We want to add a clamping nut for ER32 collet chucks to the range. It's for small machine shops that already own collets and holders and keep wearing out or losing the nut. Think middle of the market: price matters, but a nut that spoils a decent collet's run-out is no use. About 20,000 a year.

It has to work with what customers have, to ISO 15488. The holder has an M40 x 1.5 right-hand outside thread, chamfered at 45 degrees down to its core, and an 8 degree taper. The collet's nose is a 30 degree cone (per side), 5.5 mm long, ending in a rim 33 mm across. Right behind that is a groove 3.6 mm wide and 29.2 mm across at its floor. With a full-size shank the rim sits 7.2 mm in front of the holder's face, and the collet must be able to close by its full 1 mm. The standard spanner goes on from the front, over a 50 mm body, into six evenly spaced slots 6 mm wide and 2.5 mm deep. Keep the nut under 25 mm long, because reach is tight on small machines.

People will tighten it to 120 N m, and sometimes to 150 by mistake; that mustn't deform it. The collet should go into the nut by hand, stay there when the nut is off, and come out of the taper as the nut is undone. That normally takes about 1 kN, but a taper left dry can need 4 kN. Spindles run up to 25,000 rpm, and I'd like G2.5 balance at that speed. It lives in coolant and chips, with several tool changes a day for years.

**Design reasoning**

## What the nut has to do in two directions

Tightening, the nut pushes on the collet's nose and drives it into the holder's taper. Undoing, it must pull the same collet back out. I size the tightening side for 136 N m, a little over the 120 asked, and look at overload separately.

With friction of 0.10, 136 N m gives about 27 kN of thrust. The thread takes 67 N m (27 kN × 2.49 mm, lead and flank friction together). The cone takes 69 N m (46 kN normal force × 0.10 × 15.05 mm mean radius). The cone also spreads the nut outward with about 37.5 kN, summed round the ring. These figures count full friction along the cone's slope as well as round it. If it slips almost wholly round the axis, thrust is nearer 25 kN and spread 43 kN, so the peak stress needs a test. Pulling out is a smaller load, 1 to 4 kN, but it acts on whatever fits inside a 3.6 mm groove.

## One piece, or a seat that turns on balls

Half the torque is lost rubbing on the cone. A separate seat ring on a ball race would recover much of that. It would also add a ring, balls and an assembly step, and put another fit between thread and seat that can add run-out. For a mid-priced nut I keep one solid piece, accept the friction and put a low-friction coat on it.

## Fitting the travel into the length

Closing the collet by 1 mm moves it 3.56 mm down the 8 degree taper (0.5 / tan 8°). The smaller nose also sits 0.87 mm further forward in the nut's cone (0.5 / tan 30°). The nut therefore travels 4.4 mm, about three turns, and nothing may bottom in that distance.

From the front face, the inside runs like this:

- a short land at the mouth, 27.8 mm across, so the cone doesn't end in a knife edge
- the 30 degree cone, from 0.5 to 4.5 mm
- a groove 35.6 mm across, to 5.6 mm, which clears the collet's rim and lets a lap run out
- the extractor lip, to 7.3 mm
- a relief 40.4 mm across
- the thread, from 13 mm to the rear at 22.5 mm

With a full-size shank, the collet's rim lies at 5.0 mm and the holder's face at 12.2 mm. The whole thread is already engaged before the collet starts to close. Starting the thread nearer the lip would add turns that the holder hasn't reached yet. After 4.4 mm of travel the holder's face is still about 0.5 mm from the lip. The holder's own chamfer lets it pass the 1.5 mm radius in the corner of the relief.

## A lip the collet can get past

To pull, something must stand behind the collet's rim, yet the rim has to pass it by hand. A centred lip reaching 1.1 mm behind the rim would have an opening of 30.8 mm. The collet would need squeezing by 2.2 mm, and it only closes by 1. A centred lip that needs just 0.2 mm of squeeze would hold by 0.1 mm a side.

So the opening is 32.8 mm across and set 1 mm off centre. On the deep side it reaches 1.1 mm behind the rim and stays 0.8 mm off the groove's floor. On the other side it stands clear of the rim. The collet goes in tilted, hooks over the deep side and is pushed straight with a thumb. Chamfers of 0.2 mm on both edges lead it through.

The lip is 1.7 mm thick. At 1.2 mm, a dry taper's 4 kN would bend it at about 830 MPa with the collet fully closed, above the core's yield; 1.7 mm halves that. With the collet fully closed, the rear wall of its groove comes within 0.43 mm of the lip, so the extra thickness goes toward the front. That leaves 0.6 mm of play there, for hooking the collet in and for a rim with a short straight land.

## Walls, slots and the outside

The body diameter and the slots' width, depth and spacing come from the spanner. Their length is mine. Each floor runs flat and then curves up to the barrel on a 15 mm radius, ending about 18 mm from the front. That leaves a full ring round the rear of the thread.

The thinnest wall is under a slot at the relief: 22.5 − 20.2 = 2.3 mm. Mean tension there is 27,000 N / 590 mm² = 46 MPa. The spread adds hoop tension at the front, about 6 kN (37.5 / 2π) over roughly 40 mm² under a slot, or 150 MPa. Bending and the corners raise the peak to an estimated 480 MPa, still to be tested. Mean pressure on the cone is 46,000 N / 437 mm² = 105 MPa, rising to 117 MPa with the collet closed, before allowing for its slits.

The spanner's 5.7 kN (136 N m / 23.75 mm) comes to about 1 kN on each slot wall if six teeth share it evenly. A broad chamfer with 1.8 mm blends takes the corner off the front.

## Steel that keeps its shape when hardened

The seat and thread must be hard, the lip tough, and the cone true to the thread. Carburising and quenching would give a deeper case, but a ring with six slots and a 2.3 mm wall is likely to move in the quench, and the thread would then need grinding. I choose 42CrMo4, tempered to about 30 HRC before machining and nitrided at finished size. The core yields at roughly 650 to 800 MPa. A case of about 0.25 mm on each face leaves some 1.2 mm of tough core in the lip.

## Making 20,000 a year

A forged ring would save chips, but every working face would still need cutting, so I turn the nut from bar. Cone, thread and barrel are finished in one chucking, which keeps them on one axis. The relief gives the threading tool room to stop. A second chucking grips the plain barrel and finishes the front.

A 6 mm end mill cuts each slot in one pass. The lip's opening is milled on an offset circle, reached from the rear through the thread's 38.4 mm core. After tumbling and nitriding, the cone is lapped. Manganese phosphate with dry lubricant follows, thin enough for a 6H thread. Last, each coated nut is balanced on its own, with small spots drilled between the slots where it is heavy.

## Cancelling the off-centre lip

Moving a 32.8 mm opening by 1 mm in a 1.7 mm lip leaves 11.31 g mm of imbalance. Two 4.5 mm spots on the heavy side, drilled 1.8 mm deep, remove about 0.238 g each at 23.65 mm radius, which is 11.25 g mm. They sit in the lip's own plane, so they don't leave a wobble, and between two slots.

## Putting it to use

Nothing is bought in and nothing is assembled at the factory. The user oils the nut and the holder's taper, clips in the collet, starts the thread by hand, inserts the tool and tightens. The collet must be clipped in first: tightening against one that isn't hooked can break the lip.

## Check against the brief

- **Holder, collet and spanner fit:** met at nominal sizes, with an M40 x 1.5 thread, a 30 degree seat, and six slots 6 mm wide and 2.5 mm deep in a 50 mm body.
- **Under 25 mm long:** met, 22.5 mm.
- **Full 1 mm of closing:** met, with over 0.4 mm left at both the collet and the holder.
- **120 N m, and 150 by mistake:** to be tested. The estimated peak is 480 MPa at 136 N m, or about 530 MPa at 150, against a yield of at least 650. The 43 kN spread would bring the 530 to roughly 600, and friction under 0.10 adds more. The peak has to be worked out for an oiled, coated nut before release; if it passes yield, the core must be harder.
- **Collet in by hand, and stays in:** to be tested. At nominal sizes the 33 mm rim can't leave a 32.8 mm opening unsqueezed, but 0.2 mm is a thin margin across worn collets, and the thumb force is unknown.
- **Pulling out at 1 kN:** to be tested. The worst case is a fully closed collet, where at most 0.4 mm of flat lip bears over about 32 mm of arc: 1,000 × 1.6 / (32 × 1.7² / 6) = 104 MPa on average. That is well under yield, but the grip is narrow.
- **Pulling out at 4 kN:** to be tested. For a fully closed collet the same sum gives 4,000 × 1.6 / (32 × 1.7² / 6) = 415 MPa, against a core yield of at least 650. With a full-size shank it is about 220 MPa. Both are before local peaks. The lip's thickness takes some of the play for collets with a land and leaves the grip as narrow, so it has to be tried on customers' collets, fully closed and at 4 kN.
- **G2.5 at 25,000 rpm:** missed. The allowance is 0.13 g mm and nominal sizes leave about 0.06. One micron of eccentricity in a 133 g nut uses the whole allowance. Checking samples won't cure that, so each nut is balanced after coating, at a cost. But the nut seats afresh on thread and collet at every tool change, and one micron there uses the allowance again, so how truly a customer's chuck holds it, as well as the balancing machine, has to be tested before release. Balancing the nut alone can't cure reseating, so the buyer still has to say whether G2.5 applies to the nut by itself or to the chuck balanced with the nut on.
- **Run-out, wear and coolant:** to be tested. Fatigue from years of daily tool changes isn't worked out yet, and must be, at the slots' corners and the lip's root.
- **Mid-market price at 20,000 a year:** not costed. One piece and no thread grinding help; lapping, spot drilling and balancing each nut add to it.

design.py (build123d, millimetres) builds the pieces and their assembly, and ends with product, the parts list, where each made piece names the folder of its shop programs. Its other words: order: each copy with the way it comes from, and how far; show: about six seconds of the product at work; stands: false if it is held, hung or bolted down; mounted: what a wall, door or bench holds; spins: how it spins; part_of: the larger machine; yearly: how many are made in a year; spec: the ratings, loads, sizes and flows of such a product.

FILE: design.py
"""ER32 slotted collet nut. Its axis is Z, with the front face on z = 0."""
from math import cos, radians, sin, tan

from build123d import *


MATERIAL = "alloy steel 42CrMo4"

# Body
BODY_D = 50
LENGTH = 22.5
FACE_D = 39.5
NOSE_ANGLE = 30  # the broad chamfer, from the front face
NOSE_Z = (BODY_D - FACE_D) / 2 * tan(radians(NOSE_ANGLE))
NOSE_BLEND = 1.8
REAR_CHAMFER = 0.4

# Seat for the nose of an ER32 collet (ISO 15488): 30 degrees a side; the rim, 33 across, comes to z = 5
MOUTH_D = 27.8
MOUTH_CHAMFER = 0.2
CONE_ANGLE = 30
CONE_START = 0.5
CONE_END = 4.5
CONE_D = MOUTH_D + 2 * (CONE_END - CONE_START) * tan(radians(CONE_ANGLE))
RIM_GROOVE_D = 35.6
RIM_GROOVE_W = 1.1  # the seated collet's rim has 0.6 of end play
RIM_GROOVE_R = 0.4

# Off-centre extractor lip: it floats in the ER32 collet's groove, 3.6 wide and 29.2 across
LIP_D = 32.8  # the collet's rim clicks through it, squeezed by 0.2
LIP_OFFSET = 1
LIP_T = 1.7  # over 0.4 clear of collet and chuck with the collet closed by 1 mm
LIP_CHAMFER = 0.2  # lead-in on both sides
LIP_FRONT = CONE_END + RIM_GROOVE_W
LIP_REAR = LIP_FRONT + LIP_T

# Thread for an ER32 chuck: M40 x 1.5 6H, right hand; all of it is on the chuck before the collet starts to close
THREAD_D = 40
PITCH = 1.5
THREAD_START = 13
RELIEF_D = 40.4
RELIEF_R = 1.5
ENTRY_CHAMFER = 0.2  # beyond the thread's root

# Slots for an ER32 spanner: a flat floor that curves up to the barrel
SLOTS = 6
SLOT_W = 6
SLOT_DEPTH = 2.5
FLOOR_R = BODY_D / 2 - SLOT_DEPTH
RAMP_START = 7
RAMP_R = 15
RAMP_ANGLE = 36

# Two balancing spots in the barrel, in the lip's plane and on its heavy side
BALANCE_D = 4.5
BALANCE_DEPTH = 1.8  # of the full diameter, under the barrel's crown
BALANCE_POINT = BALANCE_D / 2 / tan(radians(118 / 2))
BALANCE_Y = 4
BALANCE_Z = LIP_FRONT + LIP_T / 2

# Ratings
TURNS = 3  # to close a collet by 1 mm
TORQUE = 136  # N m
THRUST = 27000  # N along the axis at that torque, with a friction of 0.1
SPREAD = 37500  # N outward, summed round the cone
SPANNER_R = FLOOR_R + SLOT_DEPTH / 2
SEAT_R = (MOUTH_D + CONE_D) / 4
SEAT_ANGLES = [radians(a) for a in range(0, 360, 360 // SLOTS)]


def ramp(angle):
    """Radius and z of the centre of a slot's round end, so far up its ramp."""
    return FLOOR_R + RAMP_R * (1 - cos(radians(angle))), RAMP_START + RAMP_R * sin(radians(angle))


def make_slot():
    """The room of one spanner slot, on the +Y side."""
    with BuildPart() as slot:
        for r, z in map(ramp, range(0, RAMP_ANGLE + 1, 6)):
            with BuildSketch(Plane((0, r, 0), x_dir=(0, 0, 1), z_dir=(0, 1, 0))):
                SlotCenterPoint((0, 0), (z, 0), SLOT_W)
        loft()
    return slot.part


def make_nut():
    slot = make_slot()
    with BuildPart() as nut:
        # Barrel with its blended nose
        with BuildSketch(Plane.XZ) as outside:
            Polygon((0, 0), (FACE_D / 2, 0), (BODY_D / 2, NOSE_Z), (BODY_D / 2, LENGTH), (0, LENGTH), align=None)
            fillet(outside.vertices().filter_by(lambda v: v.X > 1 and v.Y < LENGTH / 2), NOSE_BLEND)
        revolve(axis=Axis.Z)
        chamfer(nut.edges().sort_by(Axis.Z)[-1], REAR_CHAMFER)

        # Mouth, cone and rim groove
        with BuildSketch(Plane.XZ) as front:
            Polygon((0, 0), (MOUTH_D / 2 + MOUTH_CHAMFER, 0), (MOUTH_D / 2, MOUTH_CHAMFER),
                    (MOUTH_D / 2, CONE_START), (CONE_D / 2, CONE_END), (RIM_GROOVE_D / 2, CONE_END),
                    (RIM_GROOVE_D / 2, LIP_FRONT), (0, LIP_FRONT), align=None)
            fillet(front.vertices().group_by(Axis.X)[-1], RIM_GROOVE_R)
        revolve(axis=Axis.Z, mode=Mode.SUBTRACT)

        # Relief, thread and entry chamfer
        with BuildSketch(Plane.XZ) as rear:
            Polygon((0, LIP_REAR), (RELIEF_D / 2, LIP_REAR),
                    (RELIEF_D / 2, THREAD_START - (RELIEF_D - THREAD_D) / 2), (THREAD_D / 2, THREAD_START),
                    (THREAD_D / 2, LENGTH - ENTRY_CHAMFER), (THREAD_D / 2 + ENTRY_CHAMFER, LENGTH),
                    (0, LENGTH), align=None)
            fillet(rear.vertices().group_by(Axis.Y)[0].sort_by(Axis.X)[-1], RELIEF_R)
        revolve(axis=Axis.Z, mode=Mode.SUBTRACT)

        # Off-centre opening of the lip, with its lead-ins
        with BuildSketch(Plane.XY.offset(LIP_REAR)):
            with Locations((LIP_OFFSET, 0)):
                Circle(LIP_D / 2)
        extrude(amount=-LIP_T, mode=Mode.SUBTRACT)
        chamfer(nut.edges(Select.LAST).filter_by(GeomType.CIRCLE), LIP_CHAMFER)

        # Spanner slots
        with PolarLocations(0, SLOTS):
            add(slot, mode=Mode.SUBTRACT)

        # Balancing spots
        for y in (-BALANCE_Y, BALANCE_Y):
            with BuildSketch(Plane((BALANCE_DEPTH - BODY_D / 2, y, BALANCE_Z))):
                Polygon((BALANCE_POINT, 0), (0, BALANCE_D / 2), (-BALANCE_DEPTH, BALANCE_D / 2), (-BALANCE_DEPTH, 0),
                        align=None)
            revolve(axis=Axis((0, y, BALANCE_Z), (1, 0, 0)), mode=Mode.SUBTRACT)
    return nut.part


if __name__ == "__main__":
    nut = make_nut()
    assembly = Compound(children=[
        Location((0, 0, BODY_D / 2), (-90, 0, -90)) * nut,  # Nut-1
    ])

product = {
    "name": "ER32 collet clamping nut",
    "yearly": 20000,
    "pieces": {"Nut": {"folder": "nut", "material": MATERIAL,
                       "finish": "blackened steel",
                       "threads": [{"male": False, "d": THREAD_D, "pitch": PITCH,
                                    "from": [0, 0, THREAD_START], "to": [0, 0, LENGTH]}]}},
    "spins": {"axis": [0, 1, 0], "at": [0, 0, BODY_D / 2]},
    "show": [{"move": {"spin": 360 * TURNS}, "seconds": 3}, {"move": {"spin": 0}, "seconds": 3}],
    "order": [{"put": ["Nut-1"]}],
    "stands": False,
    "mounted": ["Nut-1"],  # only its thread is held, by the chuck
    "part_of": "ER32 collet chuck",
    "spec": {"size": [BODY_D, LENGTH, BODY_D], "grams": 133,
             "mates": [["Nut-1", "ER32 nut"], ["Nut-1", f"M{THREAD_D}x{PITCH}"]],
             "loads": [{"on": "Nut-1", "newtons": THRUST, "way": [0, -1, 0]},
                       # The collet spreads the cone: a share under each slot
                       *({"on": "Nut-1", "newtons": SPREAD / SLOTS, "way": [cos(a), 0, sin(a)],
                          "at": [SEAT_R * cos(a), (CONE_START + CONE_END) / 2, BODY_D / 2 + SEAT_R * sin(a)]}
                         for a in SEAT_ANGLES),
                       # The whole torque on one slot, where a spanner's teeth share it
                       {"on": "Nut-1", "newtons": round(1000 * TORQUE / SPANNER_R), "way": [0, 0, 1],
                        "at": [-SPANNER_R, RAMP_START, (BODY_D + SLOT_W) / 2]}]},
}
